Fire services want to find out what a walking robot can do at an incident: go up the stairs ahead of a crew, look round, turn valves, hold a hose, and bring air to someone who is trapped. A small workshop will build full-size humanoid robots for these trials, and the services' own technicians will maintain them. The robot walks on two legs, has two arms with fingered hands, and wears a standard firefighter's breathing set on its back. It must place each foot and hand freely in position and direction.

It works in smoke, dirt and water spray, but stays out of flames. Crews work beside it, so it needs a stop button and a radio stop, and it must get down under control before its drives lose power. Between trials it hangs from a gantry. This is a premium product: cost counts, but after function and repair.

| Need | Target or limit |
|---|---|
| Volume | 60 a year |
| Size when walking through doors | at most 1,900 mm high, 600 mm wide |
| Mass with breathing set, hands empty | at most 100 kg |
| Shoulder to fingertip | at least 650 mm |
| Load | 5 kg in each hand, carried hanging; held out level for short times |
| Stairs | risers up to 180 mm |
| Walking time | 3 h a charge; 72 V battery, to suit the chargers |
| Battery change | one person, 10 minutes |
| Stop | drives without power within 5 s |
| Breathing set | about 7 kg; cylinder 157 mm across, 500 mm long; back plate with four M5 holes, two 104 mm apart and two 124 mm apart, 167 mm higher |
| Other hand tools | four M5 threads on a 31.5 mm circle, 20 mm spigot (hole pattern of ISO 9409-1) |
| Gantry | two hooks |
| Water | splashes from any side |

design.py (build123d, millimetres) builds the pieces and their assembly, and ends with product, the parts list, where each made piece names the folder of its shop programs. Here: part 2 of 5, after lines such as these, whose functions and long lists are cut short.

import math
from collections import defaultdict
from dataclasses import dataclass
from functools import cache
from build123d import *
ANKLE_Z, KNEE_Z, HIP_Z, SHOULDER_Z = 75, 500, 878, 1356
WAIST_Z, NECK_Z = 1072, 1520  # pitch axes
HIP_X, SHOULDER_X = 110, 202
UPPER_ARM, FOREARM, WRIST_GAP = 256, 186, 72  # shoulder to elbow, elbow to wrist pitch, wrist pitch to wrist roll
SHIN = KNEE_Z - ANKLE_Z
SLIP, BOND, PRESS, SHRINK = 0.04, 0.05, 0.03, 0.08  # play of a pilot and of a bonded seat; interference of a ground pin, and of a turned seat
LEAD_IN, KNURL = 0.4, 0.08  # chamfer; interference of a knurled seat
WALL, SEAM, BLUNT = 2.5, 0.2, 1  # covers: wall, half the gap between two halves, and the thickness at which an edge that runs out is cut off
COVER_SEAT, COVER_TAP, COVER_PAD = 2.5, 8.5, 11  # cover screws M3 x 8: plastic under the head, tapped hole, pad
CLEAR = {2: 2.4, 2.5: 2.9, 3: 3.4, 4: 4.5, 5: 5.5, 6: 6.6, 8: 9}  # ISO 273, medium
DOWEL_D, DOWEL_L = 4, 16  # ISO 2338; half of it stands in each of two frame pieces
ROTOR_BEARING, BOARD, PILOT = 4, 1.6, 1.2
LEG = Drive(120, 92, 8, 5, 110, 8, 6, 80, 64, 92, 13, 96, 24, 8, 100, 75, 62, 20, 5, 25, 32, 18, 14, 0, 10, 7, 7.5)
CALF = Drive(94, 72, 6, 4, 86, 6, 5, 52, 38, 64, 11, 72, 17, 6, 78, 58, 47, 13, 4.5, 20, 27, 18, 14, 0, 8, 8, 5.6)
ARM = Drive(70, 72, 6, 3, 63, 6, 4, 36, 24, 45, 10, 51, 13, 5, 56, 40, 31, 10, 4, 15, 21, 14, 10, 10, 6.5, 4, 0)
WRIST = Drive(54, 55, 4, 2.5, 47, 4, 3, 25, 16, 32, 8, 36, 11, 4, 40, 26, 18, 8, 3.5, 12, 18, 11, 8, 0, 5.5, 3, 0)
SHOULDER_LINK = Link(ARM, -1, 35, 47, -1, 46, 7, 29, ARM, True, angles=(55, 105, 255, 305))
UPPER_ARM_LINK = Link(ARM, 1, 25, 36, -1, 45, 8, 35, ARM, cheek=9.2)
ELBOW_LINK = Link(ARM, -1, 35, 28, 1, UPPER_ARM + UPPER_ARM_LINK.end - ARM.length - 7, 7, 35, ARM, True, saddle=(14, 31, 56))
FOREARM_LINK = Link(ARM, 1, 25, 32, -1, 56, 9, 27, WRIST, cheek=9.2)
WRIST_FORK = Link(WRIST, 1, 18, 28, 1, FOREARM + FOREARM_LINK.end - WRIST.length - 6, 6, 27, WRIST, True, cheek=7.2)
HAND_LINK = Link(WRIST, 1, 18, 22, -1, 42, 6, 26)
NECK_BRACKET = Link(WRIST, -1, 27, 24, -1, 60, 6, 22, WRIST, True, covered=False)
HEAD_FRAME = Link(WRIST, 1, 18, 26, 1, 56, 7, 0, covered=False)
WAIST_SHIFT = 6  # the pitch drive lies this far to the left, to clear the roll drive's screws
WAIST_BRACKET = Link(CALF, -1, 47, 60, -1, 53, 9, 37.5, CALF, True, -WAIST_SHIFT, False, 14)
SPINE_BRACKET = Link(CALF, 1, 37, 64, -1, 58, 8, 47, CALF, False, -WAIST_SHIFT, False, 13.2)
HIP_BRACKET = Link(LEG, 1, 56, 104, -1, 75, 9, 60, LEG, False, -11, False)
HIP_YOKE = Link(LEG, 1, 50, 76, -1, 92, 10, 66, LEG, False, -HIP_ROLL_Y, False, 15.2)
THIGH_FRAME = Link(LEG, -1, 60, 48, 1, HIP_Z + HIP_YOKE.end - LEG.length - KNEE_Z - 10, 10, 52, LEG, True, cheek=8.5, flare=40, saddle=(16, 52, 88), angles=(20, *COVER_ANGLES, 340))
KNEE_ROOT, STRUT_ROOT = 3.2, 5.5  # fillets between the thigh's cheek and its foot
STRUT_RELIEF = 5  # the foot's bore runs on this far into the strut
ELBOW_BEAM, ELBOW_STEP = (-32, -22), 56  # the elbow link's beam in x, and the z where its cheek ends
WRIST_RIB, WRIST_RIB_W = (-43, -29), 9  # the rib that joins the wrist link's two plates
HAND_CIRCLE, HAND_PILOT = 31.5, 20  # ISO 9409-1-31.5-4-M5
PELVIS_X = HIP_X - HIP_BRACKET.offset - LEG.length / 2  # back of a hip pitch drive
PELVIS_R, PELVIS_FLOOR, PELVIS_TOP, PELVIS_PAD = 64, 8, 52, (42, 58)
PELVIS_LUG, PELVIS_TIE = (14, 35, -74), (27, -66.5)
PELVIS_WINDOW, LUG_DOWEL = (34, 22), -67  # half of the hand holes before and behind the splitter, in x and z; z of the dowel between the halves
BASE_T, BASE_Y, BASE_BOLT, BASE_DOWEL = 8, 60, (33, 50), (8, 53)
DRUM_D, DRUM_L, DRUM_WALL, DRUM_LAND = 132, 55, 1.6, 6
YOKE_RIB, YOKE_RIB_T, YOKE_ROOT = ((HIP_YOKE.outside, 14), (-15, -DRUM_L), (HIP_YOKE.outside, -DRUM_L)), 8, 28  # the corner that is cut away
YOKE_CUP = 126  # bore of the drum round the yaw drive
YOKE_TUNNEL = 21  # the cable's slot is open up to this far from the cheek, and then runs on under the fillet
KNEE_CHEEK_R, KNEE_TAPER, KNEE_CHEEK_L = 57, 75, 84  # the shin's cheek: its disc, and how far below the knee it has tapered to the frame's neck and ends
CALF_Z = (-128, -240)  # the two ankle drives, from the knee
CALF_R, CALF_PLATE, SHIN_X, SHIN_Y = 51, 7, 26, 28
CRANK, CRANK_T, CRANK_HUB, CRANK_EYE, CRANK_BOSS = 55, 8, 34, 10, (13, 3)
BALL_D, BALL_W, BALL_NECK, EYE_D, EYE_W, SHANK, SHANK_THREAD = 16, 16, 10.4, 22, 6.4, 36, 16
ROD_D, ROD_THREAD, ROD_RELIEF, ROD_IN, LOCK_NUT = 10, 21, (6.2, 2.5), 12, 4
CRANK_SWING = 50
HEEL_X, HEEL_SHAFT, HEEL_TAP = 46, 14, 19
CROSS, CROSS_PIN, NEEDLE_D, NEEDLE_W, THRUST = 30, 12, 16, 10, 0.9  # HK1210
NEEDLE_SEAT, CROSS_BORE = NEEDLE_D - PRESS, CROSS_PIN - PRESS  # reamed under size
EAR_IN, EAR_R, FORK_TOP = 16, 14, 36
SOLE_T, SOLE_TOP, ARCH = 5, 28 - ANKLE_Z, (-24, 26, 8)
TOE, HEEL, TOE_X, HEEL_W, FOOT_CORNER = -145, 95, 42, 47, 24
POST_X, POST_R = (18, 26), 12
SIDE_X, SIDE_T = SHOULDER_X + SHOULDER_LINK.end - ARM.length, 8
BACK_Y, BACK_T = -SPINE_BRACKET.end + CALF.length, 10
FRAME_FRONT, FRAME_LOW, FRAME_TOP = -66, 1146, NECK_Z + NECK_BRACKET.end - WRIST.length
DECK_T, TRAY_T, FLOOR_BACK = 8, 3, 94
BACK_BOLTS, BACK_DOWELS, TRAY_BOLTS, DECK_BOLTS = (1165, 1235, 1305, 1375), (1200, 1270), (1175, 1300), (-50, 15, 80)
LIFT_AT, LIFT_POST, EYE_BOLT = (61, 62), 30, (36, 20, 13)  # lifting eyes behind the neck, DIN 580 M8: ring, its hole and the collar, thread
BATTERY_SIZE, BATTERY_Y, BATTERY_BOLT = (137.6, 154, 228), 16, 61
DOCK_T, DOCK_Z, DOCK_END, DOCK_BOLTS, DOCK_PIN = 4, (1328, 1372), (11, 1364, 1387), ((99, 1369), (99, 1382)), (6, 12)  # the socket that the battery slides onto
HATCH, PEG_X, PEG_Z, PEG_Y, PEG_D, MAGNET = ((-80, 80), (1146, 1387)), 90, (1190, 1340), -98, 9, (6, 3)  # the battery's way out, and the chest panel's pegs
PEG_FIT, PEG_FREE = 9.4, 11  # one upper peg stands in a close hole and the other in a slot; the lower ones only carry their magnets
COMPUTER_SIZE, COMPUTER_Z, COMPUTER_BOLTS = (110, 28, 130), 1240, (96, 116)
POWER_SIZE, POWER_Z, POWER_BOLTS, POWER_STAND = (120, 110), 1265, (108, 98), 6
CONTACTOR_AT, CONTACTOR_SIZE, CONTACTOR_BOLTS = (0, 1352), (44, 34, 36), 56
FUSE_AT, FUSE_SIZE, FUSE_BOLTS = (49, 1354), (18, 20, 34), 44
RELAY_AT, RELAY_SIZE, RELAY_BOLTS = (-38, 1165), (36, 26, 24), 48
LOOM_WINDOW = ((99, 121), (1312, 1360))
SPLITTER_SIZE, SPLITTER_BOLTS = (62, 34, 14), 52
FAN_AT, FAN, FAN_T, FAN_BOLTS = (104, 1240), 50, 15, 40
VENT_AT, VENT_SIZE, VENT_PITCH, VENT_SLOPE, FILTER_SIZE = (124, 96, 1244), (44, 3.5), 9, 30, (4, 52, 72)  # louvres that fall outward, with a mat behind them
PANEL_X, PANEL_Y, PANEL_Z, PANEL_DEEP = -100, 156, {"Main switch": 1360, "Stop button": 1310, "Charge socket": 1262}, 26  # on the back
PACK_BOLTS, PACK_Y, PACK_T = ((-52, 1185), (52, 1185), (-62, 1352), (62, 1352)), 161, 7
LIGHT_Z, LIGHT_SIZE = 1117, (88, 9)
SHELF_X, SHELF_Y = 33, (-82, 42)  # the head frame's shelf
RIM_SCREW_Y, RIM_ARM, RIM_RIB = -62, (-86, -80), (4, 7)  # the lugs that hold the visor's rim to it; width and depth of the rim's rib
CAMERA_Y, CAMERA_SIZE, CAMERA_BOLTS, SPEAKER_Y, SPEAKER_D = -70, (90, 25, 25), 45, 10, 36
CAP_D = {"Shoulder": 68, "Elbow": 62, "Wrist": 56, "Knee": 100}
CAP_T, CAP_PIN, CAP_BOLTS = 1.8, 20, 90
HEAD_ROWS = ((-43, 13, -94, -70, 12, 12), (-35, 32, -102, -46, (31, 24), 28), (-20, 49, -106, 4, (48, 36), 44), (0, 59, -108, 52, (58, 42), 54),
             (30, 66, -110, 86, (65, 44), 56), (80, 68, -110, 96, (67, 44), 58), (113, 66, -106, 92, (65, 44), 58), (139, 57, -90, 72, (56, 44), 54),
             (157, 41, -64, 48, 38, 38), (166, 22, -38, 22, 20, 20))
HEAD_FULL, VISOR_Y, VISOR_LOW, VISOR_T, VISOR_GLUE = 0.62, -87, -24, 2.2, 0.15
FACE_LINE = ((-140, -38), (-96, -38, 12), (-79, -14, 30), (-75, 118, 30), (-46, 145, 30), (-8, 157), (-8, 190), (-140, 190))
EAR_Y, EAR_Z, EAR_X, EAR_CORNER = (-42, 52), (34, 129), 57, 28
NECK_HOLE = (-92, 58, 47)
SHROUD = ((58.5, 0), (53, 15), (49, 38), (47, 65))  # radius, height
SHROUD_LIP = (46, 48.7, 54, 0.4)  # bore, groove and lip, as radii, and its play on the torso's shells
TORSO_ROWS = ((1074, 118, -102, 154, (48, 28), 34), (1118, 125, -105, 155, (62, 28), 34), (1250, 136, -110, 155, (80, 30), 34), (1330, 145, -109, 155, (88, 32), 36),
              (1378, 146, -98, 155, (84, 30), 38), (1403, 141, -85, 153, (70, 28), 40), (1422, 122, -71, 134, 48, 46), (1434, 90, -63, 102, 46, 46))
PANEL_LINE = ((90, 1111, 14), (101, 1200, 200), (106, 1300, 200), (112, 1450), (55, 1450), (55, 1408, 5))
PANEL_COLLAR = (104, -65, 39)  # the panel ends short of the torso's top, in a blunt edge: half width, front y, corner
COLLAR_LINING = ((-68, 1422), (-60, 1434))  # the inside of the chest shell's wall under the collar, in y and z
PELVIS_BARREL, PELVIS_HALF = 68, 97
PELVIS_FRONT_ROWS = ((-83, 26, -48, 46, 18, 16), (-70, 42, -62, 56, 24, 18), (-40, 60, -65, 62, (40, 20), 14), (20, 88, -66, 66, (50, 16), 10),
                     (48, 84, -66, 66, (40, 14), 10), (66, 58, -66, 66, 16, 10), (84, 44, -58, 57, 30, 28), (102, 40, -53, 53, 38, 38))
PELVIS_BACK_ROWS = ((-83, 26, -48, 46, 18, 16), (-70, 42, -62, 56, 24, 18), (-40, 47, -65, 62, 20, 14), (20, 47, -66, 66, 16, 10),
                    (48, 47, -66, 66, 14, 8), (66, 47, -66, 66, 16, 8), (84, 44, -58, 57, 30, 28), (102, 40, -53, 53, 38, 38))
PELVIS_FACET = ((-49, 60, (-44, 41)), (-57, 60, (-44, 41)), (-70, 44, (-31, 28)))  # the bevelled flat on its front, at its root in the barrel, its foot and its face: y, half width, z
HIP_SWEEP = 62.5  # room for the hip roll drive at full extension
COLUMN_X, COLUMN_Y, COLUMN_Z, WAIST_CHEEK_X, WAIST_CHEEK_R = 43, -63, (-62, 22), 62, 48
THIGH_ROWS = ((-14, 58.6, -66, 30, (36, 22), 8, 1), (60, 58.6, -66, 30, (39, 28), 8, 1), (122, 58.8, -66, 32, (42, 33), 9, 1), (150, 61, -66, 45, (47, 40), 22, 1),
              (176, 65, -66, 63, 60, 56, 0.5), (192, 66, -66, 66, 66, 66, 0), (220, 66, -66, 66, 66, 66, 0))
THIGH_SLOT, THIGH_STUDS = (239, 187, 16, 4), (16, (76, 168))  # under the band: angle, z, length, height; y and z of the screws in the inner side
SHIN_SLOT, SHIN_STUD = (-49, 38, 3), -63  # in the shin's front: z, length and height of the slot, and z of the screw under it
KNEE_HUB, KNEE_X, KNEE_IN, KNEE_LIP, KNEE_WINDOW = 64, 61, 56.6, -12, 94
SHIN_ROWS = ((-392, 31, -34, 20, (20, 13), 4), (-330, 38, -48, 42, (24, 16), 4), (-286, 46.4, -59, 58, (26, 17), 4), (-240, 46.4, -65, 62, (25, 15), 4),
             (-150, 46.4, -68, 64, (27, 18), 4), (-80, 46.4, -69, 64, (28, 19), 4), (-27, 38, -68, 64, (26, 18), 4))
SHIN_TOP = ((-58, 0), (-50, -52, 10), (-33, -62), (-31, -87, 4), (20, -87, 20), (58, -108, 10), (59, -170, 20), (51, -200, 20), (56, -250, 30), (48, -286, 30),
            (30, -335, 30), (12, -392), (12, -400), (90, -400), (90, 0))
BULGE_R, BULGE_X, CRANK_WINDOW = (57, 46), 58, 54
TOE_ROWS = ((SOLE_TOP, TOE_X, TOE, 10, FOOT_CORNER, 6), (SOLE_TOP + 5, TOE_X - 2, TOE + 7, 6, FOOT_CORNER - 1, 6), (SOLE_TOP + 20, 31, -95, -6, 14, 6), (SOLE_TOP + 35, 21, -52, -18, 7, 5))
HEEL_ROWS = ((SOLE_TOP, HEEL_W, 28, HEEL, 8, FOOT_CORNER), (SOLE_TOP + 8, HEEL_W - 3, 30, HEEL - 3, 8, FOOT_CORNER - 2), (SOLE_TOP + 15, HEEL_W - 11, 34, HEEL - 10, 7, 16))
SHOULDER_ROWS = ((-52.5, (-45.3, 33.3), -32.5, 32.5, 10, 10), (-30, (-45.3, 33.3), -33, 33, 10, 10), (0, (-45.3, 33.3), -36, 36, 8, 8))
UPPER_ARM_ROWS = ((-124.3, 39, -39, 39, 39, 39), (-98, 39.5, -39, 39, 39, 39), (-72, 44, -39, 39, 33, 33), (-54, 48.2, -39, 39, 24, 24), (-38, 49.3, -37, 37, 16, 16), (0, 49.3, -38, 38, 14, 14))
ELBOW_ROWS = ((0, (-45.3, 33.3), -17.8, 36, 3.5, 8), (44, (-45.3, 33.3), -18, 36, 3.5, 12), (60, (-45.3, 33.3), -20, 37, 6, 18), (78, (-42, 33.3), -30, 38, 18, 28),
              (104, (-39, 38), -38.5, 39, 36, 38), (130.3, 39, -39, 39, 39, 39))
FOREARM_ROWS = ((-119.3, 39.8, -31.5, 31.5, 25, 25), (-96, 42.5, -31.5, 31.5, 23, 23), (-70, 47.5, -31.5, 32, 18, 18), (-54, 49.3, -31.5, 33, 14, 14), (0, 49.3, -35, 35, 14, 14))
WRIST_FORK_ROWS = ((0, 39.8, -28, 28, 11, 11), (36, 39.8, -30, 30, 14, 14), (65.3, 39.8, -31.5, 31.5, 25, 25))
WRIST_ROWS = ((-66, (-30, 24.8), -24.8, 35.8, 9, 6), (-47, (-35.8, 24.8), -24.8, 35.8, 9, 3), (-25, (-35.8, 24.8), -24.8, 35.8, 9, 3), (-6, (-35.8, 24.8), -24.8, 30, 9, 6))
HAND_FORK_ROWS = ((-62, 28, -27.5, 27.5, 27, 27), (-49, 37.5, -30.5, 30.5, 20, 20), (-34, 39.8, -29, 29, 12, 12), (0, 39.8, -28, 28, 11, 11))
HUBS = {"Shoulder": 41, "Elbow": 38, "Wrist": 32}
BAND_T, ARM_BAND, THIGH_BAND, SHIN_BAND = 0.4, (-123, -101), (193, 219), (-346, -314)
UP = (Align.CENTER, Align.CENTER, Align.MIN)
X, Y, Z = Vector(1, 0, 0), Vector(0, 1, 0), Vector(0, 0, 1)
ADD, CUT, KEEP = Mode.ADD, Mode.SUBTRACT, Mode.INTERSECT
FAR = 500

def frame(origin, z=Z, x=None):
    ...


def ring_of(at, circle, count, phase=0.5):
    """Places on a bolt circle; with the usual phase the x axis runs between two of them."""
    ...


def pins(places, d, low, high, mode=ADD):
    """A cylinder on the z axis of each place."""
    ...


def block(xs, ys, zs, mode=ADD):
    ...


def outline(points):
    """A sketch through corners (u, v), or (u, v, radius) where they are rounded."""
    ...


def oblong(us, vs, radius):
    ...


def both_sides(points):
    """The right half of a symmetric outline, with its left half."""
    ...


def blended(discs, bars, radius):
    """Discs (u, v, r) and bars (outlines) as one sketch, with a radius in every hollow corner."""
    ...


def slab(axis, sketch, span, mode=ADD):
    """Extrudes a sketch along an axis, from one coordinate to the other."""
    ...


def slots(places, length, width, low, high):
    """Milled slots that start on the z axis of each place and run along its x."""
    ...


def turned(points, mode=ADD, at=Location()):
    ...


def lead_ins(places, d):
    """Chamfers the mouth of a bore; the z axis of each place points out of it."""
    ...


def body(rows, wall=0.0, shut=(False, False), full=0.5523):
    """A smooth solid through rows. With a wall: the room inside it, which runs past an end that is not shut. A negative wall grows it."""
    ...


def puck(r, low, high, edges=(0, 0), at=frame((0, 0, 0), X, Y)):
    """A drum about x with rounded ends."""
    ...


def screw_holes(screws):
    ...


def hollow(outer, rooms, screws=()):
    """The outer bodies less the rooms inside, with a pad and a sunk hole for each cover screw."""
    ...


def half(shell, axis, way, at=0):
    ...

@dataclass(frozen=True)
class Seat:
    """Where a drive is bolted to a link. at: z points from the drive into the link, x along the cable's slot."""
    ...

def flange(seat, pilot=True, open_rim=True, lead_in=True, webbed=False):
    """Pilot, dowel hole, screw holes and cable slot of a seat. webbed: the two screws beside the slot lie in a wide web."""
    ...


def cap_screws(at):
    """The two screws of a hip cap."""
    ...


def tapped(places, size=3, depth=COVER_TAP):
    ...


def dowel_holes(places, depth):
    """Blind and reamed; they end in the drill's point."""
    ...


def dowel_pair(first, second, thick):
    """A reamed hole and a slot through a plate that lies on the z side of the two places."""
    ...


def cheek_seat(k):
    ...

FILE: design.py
def foot_seat(k):
    slot = 0 if k in (ELBOW_LINK, THIGH_FRAME, NECK_BRACKET) else abs(k.face - k.offset) - 1
    return Seat(frame((k.offset, 0, k.end), Z * -k.way, X * k.side), k.foot_drive, k.foot_on_output, k.thick, k is HIP_YOKE, slot)


def rim_screws(k, angles=None):
    """Cover screws on flats of a link's foot."""
    return [Pos(k.offset, 0, k.end - k.way * k.thick / 2) * Rot(0, 0, a) * frame((k.foot_r - 0.6, 0, 0), X, Z) for a in angles or k.angles]


def foot_of(k, outside):
    w = k.width / 2
    slab("Z", blended([(k.offset, 0, k.foot_r)], [[(k.offset, -w), (outside, -w), (outside, w), (k.offset, w)]], 5.5), (k.way * k.reach, k.end))
    if k.covered:
        with Locations(*rim_screws(k)):
            Box(k.thick, 30, 2, align=UP, mode=CUT)
        tapped(rim_screws(k))


def cheek_of(k, end):
    w = k.width / 2
    line = blended([(0, 0, k.cheek_r)], [[(-w, 0), (w, 0), (w, end), (-w, end)]], k.flare)
    slab("X", line, (k.face, k.outside))
    if k.saddle:
        with BuildPart(mode=Mode.PRIVATE) as saddle:
            slab("X", line, (k.face, k.face - k.side * k.saddle[0]))
            block((-FAR, FAR), (-FAR, FAR), [k.way * z for z in k.saddle[1:]], KEEP)
            pins([frame((0, 0, 0), X)], k.drive.od + 1, -FAR, FAR, CUT)
        add(saddle.part)


def make_link(k):
    """The shoulder, upper-arm and forearm links, the wrist fork, and the neck and hip brackets."""
    with BuildPart() as part:
        foot_of(k, k.outside)
        cheek_of(k, k.end)
        flange(cheek_seat(k), lead_in=k is not HIP_YOKE, webbed=k in (SHOULDER_LINK, WAIST_BRACKET))
        flange(foot_seat(k))
        if k in (HIP_BRACKET, HIP_YOKE):
            for seat in (cheek_seat(k), foot_seat(k))[:1 + (k is HIP_YOKE)]:
                tapped(cap_screws(seat.at * Pos(0, 0, seat.thick)))
    return part.part


def root_fillet(k, r, width, way=1):
    """Fills the corner between a link's cheek and its foot (way 1), or the end of its saddle (-1)."""
    wall = k.reach if way > 0 else k.saddle[2]
    x, z = k.face - k.side * r, k.way * (wall - way * r)
    with BuildPart(mode=Mode.PRIVATE) as corner:
        block(sorted((x, k.face)), (-width / 2, width / 2), sorted((z, k.way * wall)))
        pins([frame((x, 0, z), Y)], 2 * r, -width, width, CUT)
    add(corner.part)


def make_elbow_link(k=ELBOW_LINK):
    across = (-k.width / 2, k.width / 2)
    with BuildPart() as part:
        foot_of(k, ELBOW_BEAM[0])
        cheek_of(k, ELBOW_STEP)
        block(ELBOW_BEAM, across, (ELBOW_STEP, k.reach))
        flange(cheek_seat(k))
        slots([frame((ELBOW_BEAM[1], 0, 0), -X, Z)], ELBOW_STEP + 12, ARM.cable + 2.6, 0, 14)
        flange(foot_seat(k))
    return part.part


def hand_bolts(z):
    return ring_of(Pos(0, 0, z), HAND_CIRCLE, 4)


def make_hand_link(k=HAND_LINK):
    with BuildPart() as part:
        foot_of(k, k.outside)
        cheek_of(k, k.end)
        flange(cheek_seat(k))
        pins([Pos(0, 0, k.end)], HAND_PILOT, 0, k.thick, CUT)
        pins(hand_bolts(k.end), CLEAR[5], 0, k.thick, CUT)
        slots([Pos(0, 0, k.end)], k.face - 1, WRIST.cable + 2.6, 0, k.thick)
    return part.part


WRIST_FACE, WRIST_OUT = WRIST.length / 2, WRIST.length / 2 + WRIST.plate
WRIST_SEATS = (Seat(frame((-WRIST_FACE, 0, 0), -X, -Z), WRIST, False, WRIST.plate, True, WRIST_GAP / 2 - 1),
               Seat(frame((0, WRIST_FACE, -WRIST_GAP), Y, Z), WRIST, False, WRIST.plate, True, WRIST_GAP / 2 - 1))
WRIST_SCREWS = {"front": [frame((-WRIST_OUT + WRIST_RIB_W / 2, -16, -WRIST_GAP / 2), -Y), frame((11, WRIST_OUT - WRIST_RIB_W, -WRIST_GAP / 2), -Y)],
                "back": [frame((-WRIST_OUT + WRIST_RIB_W / 2, WRIST_OUT, -WRIST_GAP / 2), Y), frame((-14, WRIST_OUT, -WRIST_GAP / 2), Y)]}


def make_wrist_link():
    """Two plates at right angles, for the pitch and the roll drive."""
    r, rib = WRIST.od / 2, WRIST_OUT - WRIST_RIB_W
    with BuildPart() as part:
        slab("X", blended([(0, 0, r)], [[(-16, 0), (16, 0), (16, WRIST_RIB[0]), (-16, WRIST_RIB[0])]], 5.5), (-WRIST_OUT, -WRIST_FACE))
        slab("Y", blended([(0, -WRIST_GAP, r)], [[(-16, -WRIST_GAP), (16, -WRIST_GAP), (16, WRIST_RIB[1]), (-16, WRIST_RIB[1])]], 5.5), (WRIST_FACE, WRIST_OUT))
        block((-WRIST_OUT, -rib), (-16, WRIST_OUT), WRIST_RIB)
        block((-WRIST_OUT, 16), (rib, WRIST_OUT), WRIST_RIB)
        for seat in WRIST_SEATS:
            flange(seat)
            slots([seat.at * Pos(r, 0, 0)], seat.slot - r, WRIST.cable + 2.6, WRIST.plate - WRIST_RIB_W, 0)
        tapped(WRIST_SCREWS["front"] + WRIST_SCREWS["back"], depth=WRIST_RIB_W)
    return part.part


SHELF_TOP = HEAD_FRAME.end
HEAD_SCREWS = {s: [frame((s * SHELF_X, y, SHELF_TOP - HEAD_FRAME.thick / 2), X * s) for y in (-28, 26)] for s in (1, -1)}
RIM_SCREWS = [frame((s * SHELF_X, RIM_SCREW_Y, SHELF_TOP - HEAD_FRAME.thick / 2), X * s) for s in (1, -1)]
CAMERA_SCREWS = [frame((s * CAMERA_BOLTS / 2, CAMERA_Y, HEAD_FRAME.reach), -Z) for s in (1, -1)]


def make_head_frame(k=HEAD_FRAME):
    with BuildPart() as part:
        slab("Z", oblong((-SHELF_X, SHELF_X), SHELF_Y, 8), (k.reach, k.end))
        cheek_of(k, k.end)
        flange(cheek_seat(k))
        slab("Z", oblong((-22, 22), (-50, -14), 8), (k.reach, k.end), CUT)
        pins([Pos(0, SPEAKER_Y, 0)], SPEAKER_D - 8, k.reach, k.end, CUT)
        pins(CAMERA_SCREWS, CLEAR[3], -k.thick, 0, CUT)
        tapped(HEAD_SCREWS[1] + HEAD_SCREWS[-1] + RIM_SCREWS)
    return part.part


COLUMN_SCREWS = rim_screws(WAIST_BRACKET, (250, 290))
WAIST_CHEEK_SCREWS = {WAIST_BRACKET: [frame((WAIST_BRACKET.outside, y, 0), -X) for y in (-29, 29)], SPINE_BRACKET: [frame((SPINE_BRACKET.outside, y, -41), X) for y in (-17, 17)]}


def make_waist_bracket(k):
    with BuildPart() as part:
        add(make_link(k))
        tapped(WAIST_CHEEK_SCREWS[k], depth=k.plate + PILOT)
        if k is WAIST_BRACKET:
            with Locations(*COLUMN_SCREWS):
                Box(k.thick, 30, 2, align=UP, mode=CUT)
            tapped(COLUMN_SCREWS)
    return part.part


def make_hip_yoke(k=HIP_YOKE):
    """Reaches from behind the roll drive down and forward; two ribs carry the drum round the yaw drive."""
    w, drum = k.width / 2, Pos(k.offset, 0, k.end)
    with BuildPart() as part:
        slab("Z", blended([(k.offset, 0, k.foot_r)], [[(k.offset, -w), (k.outside, -w), (k.outside, w), (k.offset, w)]], 5.5), (k.end, k.end - DRUM_L))
        with BuildSketch(mode=Mode.PRIVATE) as between_ribs:
            add(oblong((k.offset, 2 * k.outside), (YOKE_RIB_T - w, w - YOKE_RIB_T), 1))
            with Locations((k.offset, 0)):
                Circle(k.foot_r, mode=CUT)
            fillet(between_ribs.vertices().group_by(Axis.X)[0], 9.5)
        slab("Z", between_ribs.sketch, (k.end, k.end - DRUM_L), CUT)
        pins([drum], YOKE_CUP, -DRUM_L, 0, CUT)
        root_fillet(k, YOKE_ROOT, k.width)
        add(make_link(k))
        slots([cheek_seat(k).at], k.reach + k.thick, k.drive.cable + 2.6, -8, k.plate)
        slots([foot_seat(k).at], k.face - k.offset - YOKE_TUNNEL, k.drive.cable + 2.6, k.thick, k.thick + 3)
        slab("Y", outline([(x, k.end + z) for x, z in YOKE_RIB]), (-w, w), CUT)
    return part.part


CHEEK_SCREWS = {s: [frame((THIGH_FRAME.outside, s * THIGH_STUDS[0], z), -X) for z in THIGH_STUDS[1]] for s in (1, -1)}
THIGH_SCREWS = {"front": [*rim_screws(THIGH_FRAME, (340,)), *CHEEK_SCREWS[-1]], "back": rim_screws(THIGH_FRAME, (65, 115))}


def make_thigh_frame(k=THIGH_FRAME):
    with BuildPart() as part:
        slab("Y", outline([(k.face, 64), (k.face + k.saddle[0], 64), (k.face + k.saddle[0], 74, 10), (k.foot_r - 4, k.reach - 8), (k.foot_r - 4, k.reach), (k.face, k.reach)]), (-9.5, 9.5))  # strut
        slab("Y", outline([(k.face, 84, 7.5), (k.foot_r - 12, k.reach, 7.5), (k.face, k.reach)]), (-9.5, 9.5), CUT)
        root_fillet(k, KNEE_ROOT, k.width)
        root_fillet(k, STRUT_ROOT, k.width, -1)
        root_fillet(k, STRUT_ROOT, 19)
        foot_of(k, k.outside)
        cheek_of(k, k.end)
        flange(cheek_seat(k), webbed=True)
        flange(foot_seat(k))
        pins([foot_seat(k).at], LEG.spigot, k.thick, k.thick + STRUT_RELIEF, CUT)
        tapped(CHEEK_SCREWS[1] + CHEEK_SCREWS[-1])
    return part.part


KNEE_SEAT = Seat(frame((LEG.length / 2, 0, 0), X, -Z), LEG, True, LEG.plate, True, KNEE_CHEEK_L)
CALF_SEATS = tuple(Seat(frame((s * CALF.length / 2, 0, z), X * s, Z), CALF, False, CALF_PLATE) for s, z in zip((1, -1), CALF_Z))
CALF_MIDDLE = sum(CALF_Z) / 2
SHIN_SCREWS = [*[frame((s * SHIN_X, y, z), X * s) for s in (1, -1) for y, z in ((-23, CALF_MIDDLE), (-13, -305))], frame((0, -SHIN_Y, SHIN_STUD), -Y)]
CALF_CUP, CALF_CABLE = CALF.od + 0.1, 4.5


def make_shin_frame():
    """Two cups, open to opposite sides, between the knee's cheek and the ankle's fork."""
    neck, face = SHIN_Y, LEG.length / 2
    with BuildPart() as part:
        spine = [(-neck, -50), (neck, -50), (neck, CALF_Z[1]), (-neck, CALF_Z[1])]
        beam = [(-neck, CALF_Z[1]), (neck, CALF_Z[1]), (EAR_R, -SHIN), (-EAR_R, -SHIN)]
        slab("X", blended([(0, z, CALF_R) for z in CALF_Z], [spine, beam], 9.5), (-SHIN_X, SHIN_X))
        pins([frame((0, 0, -SHIN), X)], 2 * EAR_R, -SHIN_X, SHIN_X)
        slab("X", blended([(0, CALF_Z[0], CALF_R)], [[*spine[:2], (neck, CALF_Z[0]), (-neck, CALF_Z[0])]], 9.5), (SHIN_X, CALF.length / 2 + CALF_PLATE))
        block((SHIN_X, face), (-neck, neck), (-50, -KNEE_CHEEK_L))
        pins([frame((0, 0, 0), X)], LEG.od + 4, -face, face, CUT)
        taper = both_sides([tangent_from(neck, -KNEE_TAPER, KNEE_CHEEK_R, 1), (neck, -KNEE_TAPER, 9.5), (neck, -KNEE_CHEEK_L)])
        slab("X", blended([(0, 0, KNEE_CHEEK_R)], [taper], 0), (face, face + LEG.plate))
        pins([CALF_SEATS[1].at], 2 * CALF_R, SHIN_X - CALF.length / 2, CALF_PLATE)
        flange(KNEE_SEAT)
        for seat in CALF_SEATS:
            pins([seat.at], CALF_CUP, -CALF.length, 0, CUT)
            lead_ins([seat.at * frame(-Z * (CALF.length / 2 + SHIN_X), -Z)], CALF_CUP)
            flange(seat, pilot=False, open_rim=False)
        slots([CALF_SEATS[0].at * Pos(CALF_MIDDLE - CALF_Z[0], 0, 0)], -64 - CALF_MIDDLE, 8, -3, CALF_PLATE + 4)
        slots([CALF_SEATS[1].at], CALF_MIDDLE - CALF_Z[1], 8, -3, CALF_PLATE)
        slots([frame((0, -1, CALF_MIDDLE), X, Y)], 2, 11, -face, face)  # cable way between the cups
        slab("Y", oblong((-19, 19), (FORK_TOP + 12 - SHIN, CALF_Z[1] - CALF_R - 22), 7.5), (-neck, neck), CUT)
        slab("Y", oblong((-EAR_IN, EAR_IN), (-SHIN - 30, FORK_TOP - SHIN), 7.5), (-neck, neck), CUT)
        pins([frame((0, 0, -SHIN), X)], NEEDLE_SEAT, -SHIN_X, SHIN_X, CUT)
        lead_ins([frame((s * SHIN_X, 0, -SHIN), X * s) for s in (1, -1)], NEEDLE_SEAT)
        tapped(SHIN_SCREWS + [Rot(0, 0, 180) * at for at in SHIN_SCREWS])
    return part.part


CRANK_SEAT = Seat(Location(), CALF, True, CRANK_T)


def make_crank():
    lean = math.asin((CRANK_HUB - CRANK_EYE) / CRANK)
    flank = [(x + r * math.sin(lean), r * math.cos(lean)) for x, r in ((0, CRANK_HUB), (CRANK, CRANK_EYE))]
    with BuildPart() as part:
        slab("Z", blended([(0, 0, CRANK_HUB), (CRANK, 0, CRANK_EYE)], [[*flank, *[(x, -y) for x, y in flank[::-1]]]], 0), (0, CRANK_T))
        pins([Pos(CRANK, 0, CRANK_T)], CRANK_BOSS[0], 0, CRANK_BOSS[1])
        pins([Pos(CRANK, 0, 0)], 8, 0, CRANK_T + CRANK_BOSS[1], CUT)
        flange(CRANK_SEAT)
    return part.part


def rod_outline(length):
    """Between two rod ends whose balls are length apart; M8 at both ends, both right-hand: its length is set in half turns, and locked by nuts."""
    a, b = SHANK - ROD_IN, length - SHANK + ROD_IN
    neck, run = ROD_RELIEF[0] / 2, ROD_THREAD - ROD_RELIEF[1]
    end = lambda z, way: [(4, z, 0.8), (4, z + way * run), (neck, z + way * run), (neck, z + way * ROD_THREAD), (ROD_D / 2, z + way * ROD_THREAD, 0.5)]
    return [(0, a), *end(a, 1), *end(b, -1)[::-1], (0, b)]


def make_rod(length):
    with BuildPart() as part:
        turned(rod_outline(length))
    return part.part


def heel_shaft_outline():
    """It is bonded in the heel's posts: they stay free of hoop stress, and the joint is closed to water."""
    end, r = HEEL_X - BALL_W / 2, (HEEL_SHAFT - BOND) / 2
    return [(0, -end), (r, -end, 0.8), (r, end, 0.8), (0, end)]


def make_heel_shaft():
    with BuildPart() as part:
        turned(heel_shaft_outline())
        tapped([frame(Z * s * (HEEL_X - BALL_W / 2), Z * s) for s in (1, -1)], 8, HEEL_TAP)
    return part.part


def make_ankle_cross():
    with BuildPart() as part:
        slab("Z", oblong((-CROSS / 2, CROSS / 2), (-CROSS / 2, CROSS / 2), 5), (-10, 10))
        pins([frame((0, 0, 0), X), frame((0, 0, 0), Y)], CROSS_BORE, -CROSS, CROSS, CUT)
        lead_ins([frame(way * CROSS / 2, way) for way in (X, -X, Y, -Y)], CROSS_BORE)
    return part.part


FOOT_LINE = both_sides([(TOE_X, TOE, FOOT_CORNER), (TOE_X, 12), (HEEL_W, 28), (HEEL_W, HEEL, FOOT_CORNER)])
TOE_SCREWS, HEEL_SCREWS = ([Pos(s * x, y, SOLE_TOP) for s in (1, -1)] for x, y in ((27, -24), (14, 79)))


def make_foot_frame():
    low = SOLE_T - ANKLE_Z
    with BuildPart() as part:
        slab("Z", outline(FOOT_LINE), (low, SOLE_TOP))
        block((-HEEL_W, HEEL_W), ARCH[:2], (low, low + ARCH[2]), CUT)
        for ys in ((TOE + 7, -90), (-84, -36)):
            slab("Z", oblong((7 - TOE_X, TOE_X - 7), ys, 18), (low + 4, SOLE_TOP), CUT)
        slab("Z", oblong((-40, 40), (34, HEEL - 7), 18), (low, SOLE_TOP - 11), CUT)
        for s in (1, -1):
            slab("Y", blended([(0, 0, EAR_R - 1)], [[(1 - EAR_R, 0), (EAR_R - 1, 0), (EAR_R - 1, SOLE_TOP), (1 - EAR_R, SOLE_TOP)]], 0), (s * EAR_IN, s * (EAR_IN + NEEDLE_W)))
            slab("X", blended([(CRANK, 0, POST_R)], [[(CRANK - POST_R, 0), (CRANK + POST_R, 0), (CRANK + POST_R, SOLE_TOP), (CRANK - POST_R, SOLE_TOP)]], 0), [s * x for x in POST_X])
        pins([frame((0, 0, 0), Y)], NEEDLE_SEAT, -30, 30, CUT)
        pins([frame((0, CRANK, 0), X)], HEEL_SHAFT, -30, 30, CUT)
        tapped(TOE_SCREWS + HEEL_SCREWS)
    return part.part

def sole_line(toe):
    return both_sides([(TOE_X, TOE, FOOT_CORNER), (TOE_X, ARCH[0], 3)] if toe else [(HEEL_W, 28, 3), (HEEL_W, HEEL, FOOT_CORNER)])


def make_sole(toe):
    with BuildPart() as part:
        slab("Z", outline(sole_line(toe)), (0, SOLE_T))
    return part.part


PELVIS_SEAT = Seat(frame((PELVIS_X, 0, 0), -X, Z), LEG, False, PELVIS_FLOOR, False)
BASE_TOP = PELVIS_TOP + BASE_T
BASE_SEAT = Seat(frame((0, 0, BASE_TOP), -Z, X), CALF, False, BASE_T)
PELVIS_SCREWS = {s: [*[frame((x, s * BASE_Y, BASE_TOP - BASE_T / 2), Y * s) for x in (-18, 18)], frame((s * PELVIS_LUG[0] / 2, s * 12, PELVIS_LUG[2]), -Z)] for s in (1, -1)}


BASE_DOWELS = [Pos(a * BASE_DOWEL[0], a * b * BASE_DOWEL[1], PELVIS_TOP) for a in (1, -1) for b in (1, -1)]
HALF_DOWELS = [frame((0, 0, LUG_DOWEL), -X), *BASE_DOWELS[:2]]


def tangent_from(u, v, r, way):
    """Where a line from (u, v) touches a circle about the origin."""
    a = math.atan2(v, u) + way * math.acos(r / math.hypot(u, v))
    return r * math.cos(a), r * math.sin(a)


def make_pelvis_half():
    """A cup behind a hip pitch drive; two of them meet in the middle, one turned round."""
    pad, lug = (PELVIS_PAD[1], PELVIS_TOP), PELVIS_LUG[1:]
    with BuildPart() as part:
        pins([frame((0, 0, 0), X)], 2 * PELVIS_R, 0, PELVIS_X)
        slab("X", outline(both_sides([tangent_from(*pad, PELVIS_R, -1), pad])), (0, PELVIS_PAD[0]))
        slab("X", outline(both_sides([(*lug, 6), tangent_from(*lug, PELVIS_R, 1)])), (0, PELVIS_LUG[0]))
        block((0, CALF.od / 2 + 1), (-PELVIS_R, PELVIS_R), (PELVIS_TOP, PELVIS_R), CUT)
        pins([frame((0, 0, 0), X)], LEG.od + 1, 0, PELVIS_X - PELVIS_FLOOR, CUT)
        flange(PELVIS_SEAT)
        tapped([Pos(BASE_BOLT[0], s * BASE_BOLT[1], PELVIS_TOP) for s in (1, -1)], 5, 12.5)
        for s, size in ((-1, CLEAR[6]), (1, 6)):
            pins([frame((0, s * PELVIS_TIE[0], PELVIS_TIE[1]), X)], size, 0, PELVIS_LUG[0], CUT)
        tapped(PELVIS_SCREWS[1][2:])
        pins(HALF_DOWELS[:1], DOWEL_D, -PELVIS_LUG[0], 0, CUT)
        dowel_holes(HALF_DOWELS[1:], DOWEL_L / 2)
        block((0, PELVIS_WINDOW[0]), (-FAR, FAR), (-PELVIS_WINDOW[1], PELVIS_WINDOW[1]), CUT)
    return part.part


BASE_SCREWS = [Pos(a * BASE_BOLT[0], b * BASE_BOLT[1], BASE_TOP) for a in (1, -1) for b in (1, -1)]
SPLITTER_SCREWS = [frame((s * SPLITTER_BOLTS / 2, 0, PELVIS_TOP), -Z) for s in (1, -1)]


def make_waist_base():
    with BuildPart() as part:
        slab("Z", outline(both_sides([(40, -BASE_Y, 9), (CALF.od / 2, -20, 30), (CALF.od / 2, 20, 30), (40, BASE_Y, 9)])), (PELVIS_TOP, BASE_TOP))
        flange(BASE_SEAT, open_rim=False)
        pins(BASE_SCREWS, CLEAR[5], -BASE_T, 0, CUT)
        for pair in (BASE_DOWELS[:2], BASE_DOWELS[2:]):
            dowel_pair(*pair, BASE_T)
        tapped(PELVIS_SCREWS[1][:2] + PELVIS_SCREWS[-1][:2])
        tapped(SPLITTER_SCREWS, depth=BASE_T + PILOT)
    return part.part


def drum_outline():
    r, bore = DRUM_D / 2, (LEG.od + BOND) / 2
    return [(bore, 0, LEAD_IN), (r, 0, 1), (r, -DRUM_L, LEAD_IN), (r - DRUM_WALL, -DRUM_L), (r - DRUM_WALL, -DRUM_LAND), (bore, -DRUM_LAND, LEAD_IN)]


def make_hip_drum():
    with BuildPart() as part:
        turned(drum_outline())
    return part.part


# ---------------------------------------------------------------- torso frame
SIDE_IN, SIDE_MID, BACK_OUT = SIDE_X - SIDE_T, SIDE_X - SIDE_T / 2, BACK_Y + BACK_T
SPINE_SEAT = Seat(frame((0, BACK_Y, WAIST_Z), Y, Z), CALF, True, BACK_T, True, 128)
SHOULDER_SEAT = Seat(frame((SIDE_X, 0, SHOULDER_Z), -X, Y), ARM, False, SIDE_T, True, 118)
DECK_SEAT = Seat(frame((0, 0, FRAME_TOP), -Z, Y), WRIST, False, DECK_T, True, 76)
DECK_ZS = (FRAME_LOW + DECK_T / 2, FRAME_TOP - DECK_T / 2)
BACK_SCREWS = [frame((s * SIDE_MID, BACK_OUT, z), Y) for s in (1, -1) for z in BACK_BOLTS]
SIDE_DOWELS = {s: [frame((s * SIDE_MID, BACK_Y, z), Y) for z in BACK_DOWELS] for s in (1, -1)}
TRAY_SCREWS = [frame((s * SIDE_MID, FRAME_FRONT, z), -Y) for s in (1, -1) for z in TRAY_BOLTS]
TORSO_SCREWS = {way: [frame((s * SIDE_X, y, z), X * s) for s in (1, -1) for z in (1198, 1278)] for way, y in ((-1, -54), (1, 60))}
POWER_SCREWS = [frame((a * POWER_BOLTS[0] / 2, BACK_Y, POWER_Z + b * POWER_BOLTS[1] / 2), -Y) for a in (1, -1) for b in (1, -1)]
CONTACTOR_SCREWS = [frame((CONTACTOR_AT[0] + s * CONTACTOR_BOLTS / 2, BACK_Y, CONTACTOR_AT[1]), -Y) for s in (1, -1)]
FUSE_SCREWS = [frame((FUSE_AT[0], BACK_Y, FUSE_AT[1] + s * FUSE_BOLTS / 2), -Y) for s in (1, -1)]
RELAY_SCREWS = [frame((RELAY_AT[0] + s * RELAY_BOLTS / 2, BACK_Y, RELAY_AT[1]), -Y) for s in (1, -1)]
BATTERY_SCREWS = [frame((s * BATTERY_BOLT, FRAME_FRONT, z), -Y) for s in (1, -1) for z in TRAY_BOLTS]
LIFT_POSTS = [Pos(s * LIFT_AT[0], LIFT_AT[1], FRAME_TOP) for s in (1, -1)]
COMPUTER_SCREWS = [frame((a * COMPUTER_BOLTS[0] / 2, FRAME_FRONT, COMPUTER_Z + b * COMPUTER_BOLTS[1] / 2), Y) for a in (1, -1) for b in (1, -1)]
PACK_SCREWS = [frame((x, BACK_OUT, z), Y) for x, z in PACK_BOLTS]


def side_screws(s, points):
    return [frame((s * SIDE_X, y, z), X * s) for y, z in points]


DECK_POINTS = [(y, z) for y in DECK_BOLTS for z in DECK_ZS if (y, z) != (DECK_BOLTS[1], DECK_ZS[1])]
FAN_POINTS = [(FAN_AT[0] + a * FAN_BOLTS / 2, FAN_AT[1] + b * FAN_BOLTS / 2) for a in (1, -1) for b in (1, -1)]


def make_back_plate():
    with BuildPart() as part:
        slab("Y", outline(both_sides([(36, WAIST_Z - 36, 30), (36, WAIST_Z + 30, 20), (SIDE_X, FRAME_LOW, 8), (SIDE_X, FRAME_TOP, 4)])), (BACK_Y, BACK_OUT))
        flange(SPINE_SEAT)
        for xs in ((-44, -4), (4, 44)):
            slab("Y", oblong(xs, (1222, 1328), 10), (BACK_Y, BACK_OUT), CUT)
        pins(BACK_SCREWS, CLEAR[4], -BACK_T, 0, CUT)
        for pair in SIDE_DOWELS.values():
            dowel_pair(*pair, BACK_T)
        for places, size in ((POWER_SCREWS, 3), (CONTACTOR_SCREWS + FUSE_SCREWS + RELAY_SCREWS, 4), (PACK_SCREWS, 5)):
            tapped(places, size, BACK_T)
    return part.part


def make_side_plate():
    span = (SIDE_IN, SIDE_X)
    with BuildPart() as part:
        slab("X", oblong((FRAME_FRONT, BACK_Y), (FRAME_LOW, FRAME_TOP), 3), span)
        flange(SHOULDER_SEAT, open_rim=False)
        slab("X", oblong((-44, 50), (1186, 1308), 14), span, CUT)
        slab("X", oblong(*LOOM_WINDOW, 6), span, CUT)
        pins(side_screws(1, [FAN_AT]), FAN - 4, -SIDE_T, 0, CUT)
        pins(side_screws(1, DECK_POINTS + list(DOCK_BOLTS)), CLEAR[4], -SIDE_T, 0, CUT)
        dowel_holes(SIDE_DOWELS[1], DOWEL_L / 2)
        tapped(side_screws(1, FAN_POINTS) + TORSO_SCREWS[1][:2] + TORSO_SCREWS[-1][:2], depth=SIDE_T)
        tapped([at * Pos(0, 0, -BACK_T) for at in BACK_SCREWS[:len(BACK_BOLTS)]], 4, 14)
        tapped(TRAY_SCREWS[:len(TRAY_BOLTS)], 4, 11)
    return part.part


def make_other_side_plate():
    with BuildPart() as part:
        add(mirror(make_side_plate(), Plane.YZ, mode=Mode.PRIVATE))
    return part.part


def make_deck(top):
    """The plates above and below the battery; the upper one carries the neck."""
    z = DECK_ZS[top]
    span = (z - DECK_T / 2, z + DECK_T / 2)
    with BuildPart() as part:
        slab("Z", oblong((-SIDE_IN, SIDE_IN), (FRAME_FRONT, FLOOR_BACK), 2), span)
        for s in (1, -1):
            slab("Z", oblong(sorted((s * 32, s * 53)) if top else sorted((s * 5, s * 53)), (-52, 80), 10), span, CUT)
            tapped([at * Pos(0, 0, -SIDE_T) for at in side_screws(s, [p for p in DECK_POINTS if p[1] == z])], 4, 12)
        if top:
            flange(DECK_SEAT, open_rim=False)
            tapped(LIFT_POSTS, 8, DECK_T)
    return part.part


TRAY_AT = frame((0, FRAME_FRONT, COMPUTER_Z), -Y, X)
TRAY_SIZE, TRAY_WINDOW, TRAY_NOTCH = (2 * SIDE_X + 2, 150), (70, 90), (28, 100)
TRAY_HOLES = [((TRAY_AT.inverse() * at).position, CLEAR[4]) for at in TRAY_SCREWS + COMPUTER_SCREWS + BATTERY_SCREWS]


def make_computer_tray():
    """It is also the battery's front flange and grip: four screws out, and both slide forward."""
    with BuildPart() as part:
        with BuildSketch():
            RectangleRounded(*TRAY_SIZE, 4)
            RectangleRounded(*TRAY_WINDOW, 10, mode=CUT)
            with Locations((-TRAY_SIZE[0] / 2, -2), (TRAY_SIZE[0] / 2, -2)):
                RectangleRounded(*TRAY_NOTCH, 6, mode=CUT)
            for p, d in TRAY_HOLES:
                with Locations((p.X, p.Y)):
                    Circle(d / 2, mode=CUT)
        extrude(amount=TRAY_T)
    return part.part


# ================================================================ covers
def fork_half_width(d):
    return d.length / 2 + d.plate + 7


def barrel(d, at=frame((0, 0, 0), X, Y)):
    """The cover round a cross drive and the room in it; it is open at the output."""
    r, far, near = d.od / 2 + 4, -d.length / 2 - d.plate - 3, d.length / 2 - 2.5
    return puck(r, far, near, (3, 1), at), puck(r - WALL, far + WALL, near + 8, at=at)


@cache
def barrel_shell(k, rows):
    outer, room = barrel(k.drive)
    return hollow([outer, body(rows)], [room, body(rows, WALL)], rim_screws(k))


@cache
def fork_shell(k, rows, hub, crotch):
    """Two round cheeks that flow into a sleeve. crotch: how far the gap between them runs, in front and behind."""
    d, wide = k.drive, fork_half_width(k.drive)
    far, near, gap = WALL - wide, d.length / 2 - 1.5, d.od / 2 + 5.5
    with BuildPart() as part:
        add(hollow([body(rows), puck(hub, near - 1, wide, (0, 6)), puck(hub, -wide, far + 1, (2, 0))], [body(rows, WALL), puck(hub - WALL, 0, wide - WALL, (0, 3.5))], rim_screws(k)))
        opening = [(-60, k.way * crotch[0]), (-20, k.way * crotch[0]), (0, k.way * 20), (20, k.way * crotch[1]), (60, k.way * crotch[1]), (60, -60 * k.way), (-60, -60 * k.way)]
        slab("X", blended([(0, 0, gap)], [opening], 0), (far, near), CUT)
        with BuildSketch(mode=Mode.PRIVATE) as thin:  # the far cheek's edges, where its corners run out into the gap
            add(blended([(0, 0, gap)], [opening], 0))
            Circle(hub + SEAM, mode=CUT)
            level = Plane.YZ.offset(far - BLUNT)
            add(level.to_local_coords(body(rows).intersect(level * Face.make_rect(FAR, FAR)).face()), mode=CUT)
        slab("X", thin.sketch, (-wide, far), CUT)
        pins([frame((0, 0, 0), X)], CAP_PIN + 0.2, -wide, wide, CUT)
    return part.part


def make_shoulder_cover(way):
    return half(barrel_shell(SHOULDER_LINK, SHOULDER_ROWS), "Y", way)


def make_upper_arm_cover(way):
    return half(fork_shell(UPPER_ARM_LINK, UPPER_ARM_ROWS, HUBS["Shoulder"], (41, 41)), "X", way)


def make_elbow_cover(way):
    return half(barrel_shell(ELBOW_LINK, ELBOW_ROWS), "Y", way)


def make_forearm_cover(way):
    return half(fork_shell(FOREARM_LINK, FOREARM_ROWS, HUBS["Elbow"], (53, 30)), "X", way)


def make_wrist_fork_cover(way):
    return half(fork_shell(WRIST_FORK, WRIST_FORK_ROWS, HUBS["Wrist"], (33, 33)), "X", way)


def make_hand_fork_cover(way):
    return half(fork_shell(HAND_LINK, HAND_FORK_ROWS, HUBS["Wrist"], (29, 29)), "X", way)


def make_wrist_cover(word):
    pitch, roll, screws = barrel(WRIST), barrel(WRIST, frame((0, 0, -WRIST_GAP), -Y, X)), WRIST_SCREWS[word]
    with BuildPart() as part:
        add(half(hollow([pitch[0], roll[0], body(WRIST_ROWS)], [pitch[1], roll[1], body(WRIST_ROWS, WALL)], screws), "Y", 1 if word == "back" else -1))
        if word == "front":  # this boss reaches across the seam
            pins(screws[1:], COVER_PAD, 0, WRIST_OUT - WRIST_RIB_W + SEAM)
            screw_holes(screws[1:])
    return part.part


def cap_outline(d):
    boss = [(d / 8, CAP_T), (d / 8 - 0.6, CAP_T + 0.6), (0, CAP_T + 0.6)] if d == CAP_D["Knee"] else [(0, CAP_T)]
    return [(0, -1.5), (CAP_PIN / 2, -1.5, LEAD_IN), (CAP_PIN / 2, 0), (d / 2, 0), (d / 2, CAP_T, 1), *boss]


def make_cap(joint):
    with BuildPart() as part:
        turned(cap_outline(CAP_D[joint]))
    return part.part


def make_hip_cap():
    """Like the knee's, but screwed on: the joint's screws and cable lie under it."""
    with BuildPart() as part:
        turned(cap_outline(CAP_D["Knee"]))
        pins(cap_screws(Location()), CLEAR[3], 0, CAP_T, CUT)
    return part.part


def make_band(rows, span):
    """Reflective tape round a cover."""
    with BuildPart() as part:
        add(body(rows, -BAND_T))
        block((-FAR, FAR), (-FAR, FAR), span, KEEP)
        add(body(rows), mode=CUT)
        if rows is SHIN_ROWS:
            block((-FAR, FAR), (24, FAR), (-FAR, 0), CUT)
    return part.part


# ---------------------------------------------------------------- legs
@cache
def thigh_shell():
    with BuildPart() as part:
        add(hollow([body(THIGH_ROWS), puck(KNEE_HUB, -KNEE_X, KNEE_X, (4, 4))], [body(THIGH_ROWS, WALL), puck(KNEE_HUB - WALL, -KNEE_IN, KNEE_IN)], THIGH_SCREWS["front"] + THIGH_SCREWS["back"]))
        slab("X", outline([(0, KNEE_WINDOW), (0, 0), (-60, -50), (-60, -80), (80, -80), (80, KNEE_WINDOW)]), (-KNEE_IN, KNEE_IN), CUT)  # the shin swings in here
        slab("Y", oblong((-42, 42), (-90, KNEE_LIP), 12), (-80, 0), CUT)
        pins([frame((0, 0, 0), X)], CAP_PIN + 0.2, -KNEE_X, KNEE_X, CUT)
    return part.part


def make_thigh_cover():
    with BuildPart() as part:
        add(thigh_shell())
        block((-FAR, FAR), (-SEAM, FAR), (KNEE_WINDOW - 1, FAR), CUT)
        angle, z, length, height = THIGH_SLOT
        slots([Rot(0, 0, angle) * frame((DRUM_D / 2, (height - length) / 2, z), X, Y)], length - height, height, -8, 2)
    return part.part


def make_thigh_back_cover():
    with BuildPart() as part:
        add(thigh_shell())
        block((-FAR, FAR), (SEAM, FAR), (KNEE_WINDOW + 1, FAR), KEEP)
    return part.part


def make_shin_cover():
    """Open behind; it has a window for the upper crank and a bulge over the lower one."""
    lower, side = frame((0, 0, CALF_Z[1]), X, Y), SHIN_ROWS[3][1]
    bulge, room = [], []
    for solids, wall in ((bulge, 0), (room, WALL)):
        with BuildPart() as dome:
            slope = [(BULGE_R[0] - wall, side - 14), (BULGE_R[0] - wall, side - 2 - wall / 2), (BULGE_R[1] - wall / 2, BULGE_X - wall, 5 - wall)]
            revolve(lower * (Plane.XZ * outline([(0, side - 14), *slope, (0, BULGE_X - wall)])), Axis(lower.position, X))
            block((0, FAR), (-46 + wall, FAR), (-FAR, 0), KEEP)
        solids.append(dome.part)
    with BuildPart() as part:
        add(hollow([body(SHIN_ROWS), *bulge], [body(SHIN_ROWS, WALL), *room], SHIN_SCREWS))
        slab("X", outline(SHIN_TOP), (-FAR, FAR), CUT)
        slab("X", oblong((-44, 200), (CALF_Z[0] - CRANK_WINDOW, 0), 40), (-FAR, -20), CUT)  # upper crank
        slab("X", oblong((30, 200), (-FAR, CALF_Z[1] + 52), 14), (20, FAR), CUT)  # lower rod
        pins([lower * Rot(0, 0, -CRANK_SWING) * Pos(CRANK, 0, 0)], 28, side - 6, FAR, CUT)  # its rod end, with the toes right up
        slab("X", outline([(50, -170), (37, -225, 30), (26, -290, 30), (26, -400), (90, -400), (90, -170)]), (-FAR, -20), CUT)  # upper rod
        slab("Y", oblong((-19, 19), (-FAR, -SHIN + 45), 12), (-FAR, 0), CUT)  # ankle
        z, length, height = SHIN_SLOT
        slots([frame(((height - length) / 2, SHIN_ROWS[-1][2], z), -Y, X)], length - height, height, -8, 4)
    return part.part


def make_toe_cover():
    with BuildPart() as part:
        add(hollow([body(TOE_ROWS)], [body(TOE_ROWS, WALL, (False, True))], TOE_SCREWS))
        slab("Z", oblong((-EAR_R, EAR_R), (-EAR_IN - NEEDLE_W - 1, 30), 1), (SOLE_TOP - 1, 0), CUT)
    return part.part


def make_heel_cover():
    with BuildPart() as part:
        add(hollow([body(HEEL_ROWS)], [body(HEEL_ROWS, WALL, (False, True))], HEEL_SCREWS))
        for s in (1, -1):
            block((s * (POST_X[0] - 0.6), s * (POST_X[1] + 0.6)), (CRANK - POST_R - 0.6, CRANK + POST_R + 0.6), (SOLE_TOP - 1, 0), CUT)
    return part.part


# ---------------------------------------------------------------- pelvis, waist and torso
def make_pelvis_cover(way):
    rows, cores = PELVIS_FRONT_ROWS if way < 0 else PELVIS_BACK_ROWS, []
    for wall in (0, WALL):
        with BuildPart() as core:
            add(body(rows, wall, (wall > 0, False)))
            if way < 0:
                pins([Pos(s * HIP_X, 0, 0) for s in (1, -1)], 2 * (HIP_SWEEP + wall), -FAR, FAR, CUT)
                add(Solid.make_loft([(Plane.XZ.offset(-y - wall) * oblong((wall / 2 - x, x - wall / 2), (low + wall / 2, high - wall / 2), 8)).face().outer_wire() for y, x, (low, high) in PELVIS_FACET], ruled=True))
        cores.append(core.part)
    with BuildPart() as part:
        add(hollow([cores[0], puck(PELVIS_BARREL, -PELVIS_HALF, PELVIS_HALF, (2, 2))], [cores[1], puck(PELVIS_BARREL - WALL, -FAR, FAR)], PELVIS_SCREWS[way]))
        block((-CALF.od / 2 - 6, CALF.od / 2 + 6), (-36, 36) if way > 0 else (-26, 26), (PELVIS_TOP - 1, FAR), CUT)  # the waist drive shows at the sides
        pins([Location()], CALF.od + 2, PELVIS_TOP, FAR, CUT)
    return half(part.part, "Y", way)


def make_waist_column():
    """The red shield before the waist pitch drive; its origin is that drive's middle."""
    rows = tuple((z, (-COLUMN_X - WAIST_SHIFT, COLUMN_X - WAIST_SHIFT), COLUMN_Y, 0, (30, 14), 2) for z in COLUMN_Z)
    with BuildPart() as part:
        add(hollow([body(rows)], [body(rows, WALL)], COLUMN_SCREWS))
        block((-FAR, FAR), (-WAIST_CHEEK_R - 1, FAR), (WAIST_BRACKET.end + 11, FAR), CUT)
        block((-FAR, FAR), (-34, FAR), (-FAR, FAR), CUT)
    return part.part


def make_waist_cheek(k):
    """A bright cover on each cheek of the waist."""
    at, low, high = frame((0, 0, 0), X * k.side, Y), abs(k.outside) + 0.5, WAIST_CHEEK_X - k.side * WAIST_SHIFT
    r = WAIST_CHEEK_R + 3 * (k is SPINE_BRACKET)
    return hollow([puck(r, low, high, (0, 5), at)], [puck(r - WALL, 0, high - WALL, (0, 2.5), at)], WAIST_CHEEK_SCREWS[k])


PANEL = {name: frame((PANEL_X, PANEL_Y, z), Y, X) for name, z in PANEL_Z.items()}
TORSO_TOP = TORSO_ROWS[-1][0]
PEGS = [frame((s * PEG_X, PEG_Y, z), -Y, X) for z in PEG_Z for s in (1, -1)]
FILTER_Y, FILTER_Z = ((at - size / 2, at + size / 2) for at, size in zip(VENT_AT[1:], FILTER_SIZE[1:]))


@cache
def torso_shell():
    with BuildPart() as room:
        add(body(TORSO_ROWS, WALL, (False, True)))
        slab("X", outline([*COLLAR_LINING, *[(-FAR, z) for _, z in COLLAR_LINING[::-1]]]), (-FAR, FAR), CUT)
    with BuildPart() as part:
        add(hollow([body(TORSO_ROWS)], [room.part], TORSO_SCREWS[1] + TORSO_SCREWS[-1]))
        pins([frame((0, 0, SHOULDER_Z), X)], ARM.od + 3, -FAR, FAR, CUT)
        pins([Location()], 2 * SHROUD[-2][0], FRAME_TOP, TORSO_TOP + 1, CUT)
    return part.part


def make_chest_shell():
    with BuildPart() as bosses:
        pins(PEGS, PEG_FREE + 4, -MAGNET[1] - 2, 20)
        add(body(TORSO_ROWS, 1), mode=KEEP)
    with BuildPart() as part:
        add(half(torso_shell(), "Y", -1))
        add(bosses.part)
        pins(PEGS[:2], PEG_FREE, 0, 20, CUT)
        pins(PEGS[2:3], PEG_FIT, 0, 20, CUT)
        slots([PEGS[3] * Pos((PEG_FIT - PEG_FREE) / 2, 0, 0)], PEG_FREE - PEG_FIT, PEG_FIT, 0, 20)
        pins(PEGS, MAGNET[0] + 0.1, -MAGNET[1], 0, CUT)
        slab("Y", oblong(*HATCH, 8), (-FAR, -60), CUT)  # behind the panel
        pins([frame((20, -90, LIGHT_Z), -Y)], 5, 0, 40, CUT)
    return part.part


def make_back_shell():
    with BuildPart() as frames:
        for s in (1, -1):
            block((s * VENT_AT[0], s * FAR), FILTER_Y, FILTER_Z)
        add(body(TORSO_ROWS, 1), mode=KEEP)
    with BuildPart() as part:
        add(half(torso_shell(), "Y", 1))
        add(frames.part)
        pins(PANEL.values(), 34, -4, 0)
        pins(PANEL.values(), 22.4, -10, 1, CUT)
        pins(PANEL.values(), 32, -12, -4, CUT)
        pins(PACK_SCREWS, 15, 0, 20, CUT)
        with Locations(*[Pos(s * VENT_AT[0], VENT_AT[1], VENT_AT[2] + VENT_PITCH * k) * Rot(0, s * VENT_SLOPE, 0) for s in (1, -1) for k in range(-3, 4)]):
            Box(44, *VENT_SIZE, mode=CUT)
        pins(LIFT_POSTS, EYE_BOLT[1] + 4, LIFT_POST, LIFT_POST + 10, CUT)
        block((-40, 40), (BACK_Y - 20, FAR), (0, WAIST_Z + 6), CUT)
    return part.part


def make_filter_mat():
    with BuildPart() as part:
        Box(*FILTER_SIZE)
    return part.part

def make_chest_panel():
    """The battery's lid: four pegs carry it, and a magnet in each holds it shut."""
    with BuildPart() as pegs:
        pins(PEGS, PEG_D, 0, 20)
        pins(PEGS, MAGNET[0] + 0.1, 0, MAGNET[1], CUT)
        add(body(TORSO_ROWS, -1), mode=KEEP)
    with BuildPart() as part:
        add(body(TORSO_ROWS, -WALL))
        block((-FAR, FAR), (-FAR, -2), (LIGHT_Z - 20, TORSO_TOP - 2), KEEP)
        add(body(TORSO_ROWS), mode=CUT)
        slab("Y", outline(both_sides(PANEL_LINE)), (-FAR, 0), KEEP)
        slab("Z", oblong((-PANEL_COLLAR[0], PANEL_COLLAR[0]), (PANEL_COLLAR[1], FAR), PANEL_COLLAR[2]), (FRAME_TOP, TORSO_TOP), CUT)
        slab("Y", oblong((-LIGHT_SIZE[0] / 2 - 0.3, LIGHT_SIZE[0] / 2 + 0.3), (LIGHT_Z - 20, LIGHT_Z + LIGHT_SIZE[1] / 2 + 0.3), 2), (-FAR, 0), CUT)
        add(pegs.part)
    return part.part


def make_status_light():
    with BuildPart() as part:
        slab("Y", oblong((-LIGHT_SIZE[0] / 2, LIGHT_SIZE[0] / 2), (LIGHT_Z - LIGHT_SIZE[1] / 2, LIGHT_Z + LIGHT_SIZE[1] / 2), 2), (TORSO_ROWS[1][2] - 4, -90))
        add(body(TORSO_ROWS), mode=CUT)
    return part.part


# ---------------------------------------------------------------- neck and head, about the neck's pitch axis
def make_neck_shroud():
    """The torso's two shells close in the groove at its foot."""
    bore, groove, lip, play = SHROUD_LIP
    floor, low = SHROUD[0][0] - WALL, -WALL - play
    with BuildPart() as part:
        with BuildSketch(Plane.XZ):
            with BuildLine():
                outer = Spline(*SHROUD)
                inner = Spline(*[(r - WALL, z) for r, z in SHROUD])
                Line(outer @ 0, inner @ 0)
                Line(outer @ 1, inner @ 1)
            make_face()
        revolve(axis=Axis.Z)
        turned([(bore, 2), (floor, 2), (floor + 1, 0), (groove, 0), (groove, low), (lip, low), (lip, low - 2), (bore, low - 2)])
    return part.part


def ear(s, wall):
    """The recess in the side of the head, or the bump that it makes inside."""
    sections = []
    for x, grow in ((EAR_X - wall, wall / 2 - 7), (EAR_X + 14, 1.6 * wall + 4)):
        sketch = oblong((EAR_Y[0] - grow, EAR_Y[1] + grow), (EAR_Z[0] - grow, EAR_Z[1] + grow), EAR_CORNER + grow)
        sections.append((Plane.YZ.offset(s * x) * sketch).face().outer_wire())
    return Solid.make_loft(sections, ruled=True)


def head_body(wall=0.0):
    return body(HEAD_ROWS, wall, (wall > 0, wall > 0), HEAD_FULL)


@cache
def head_shell():
    with BuildPart() as outer:
        add(head_body())
        add([ear(s, 0) for s in (1, -1)], mode=CUT)
    with BuildPart() as room:
        add(head_body(WALL))
        add([ear(s, WALL) for s in (1, -1)], mode=CUT)
    with BuildPart() as part:
        add(hollow([outer.part], [room.part], HEAD_SCREWS[1] + HEAD_SCREWS[-1]))
        slab("Z", oblong((-NECK_HOLE[2], NECK_HOLE[2]), NECK_HOLE[:2], NECK_HOLE[2] - 4), (-60, 20), CUT)
    return part.part


def make_head_shell():
    with BuildPart() as part:
        add(half(head_shell(), "X", 1))
        slab("X", outline(FACE_LINE), (-FAR, FAR), CUT)
    return part.part


def make_other_head_shell():
    with BuildPart() as part:
        add(mirror(make_head_shell(), Plane.YZ, mode=Mode.PRIVATE))
    return part.part
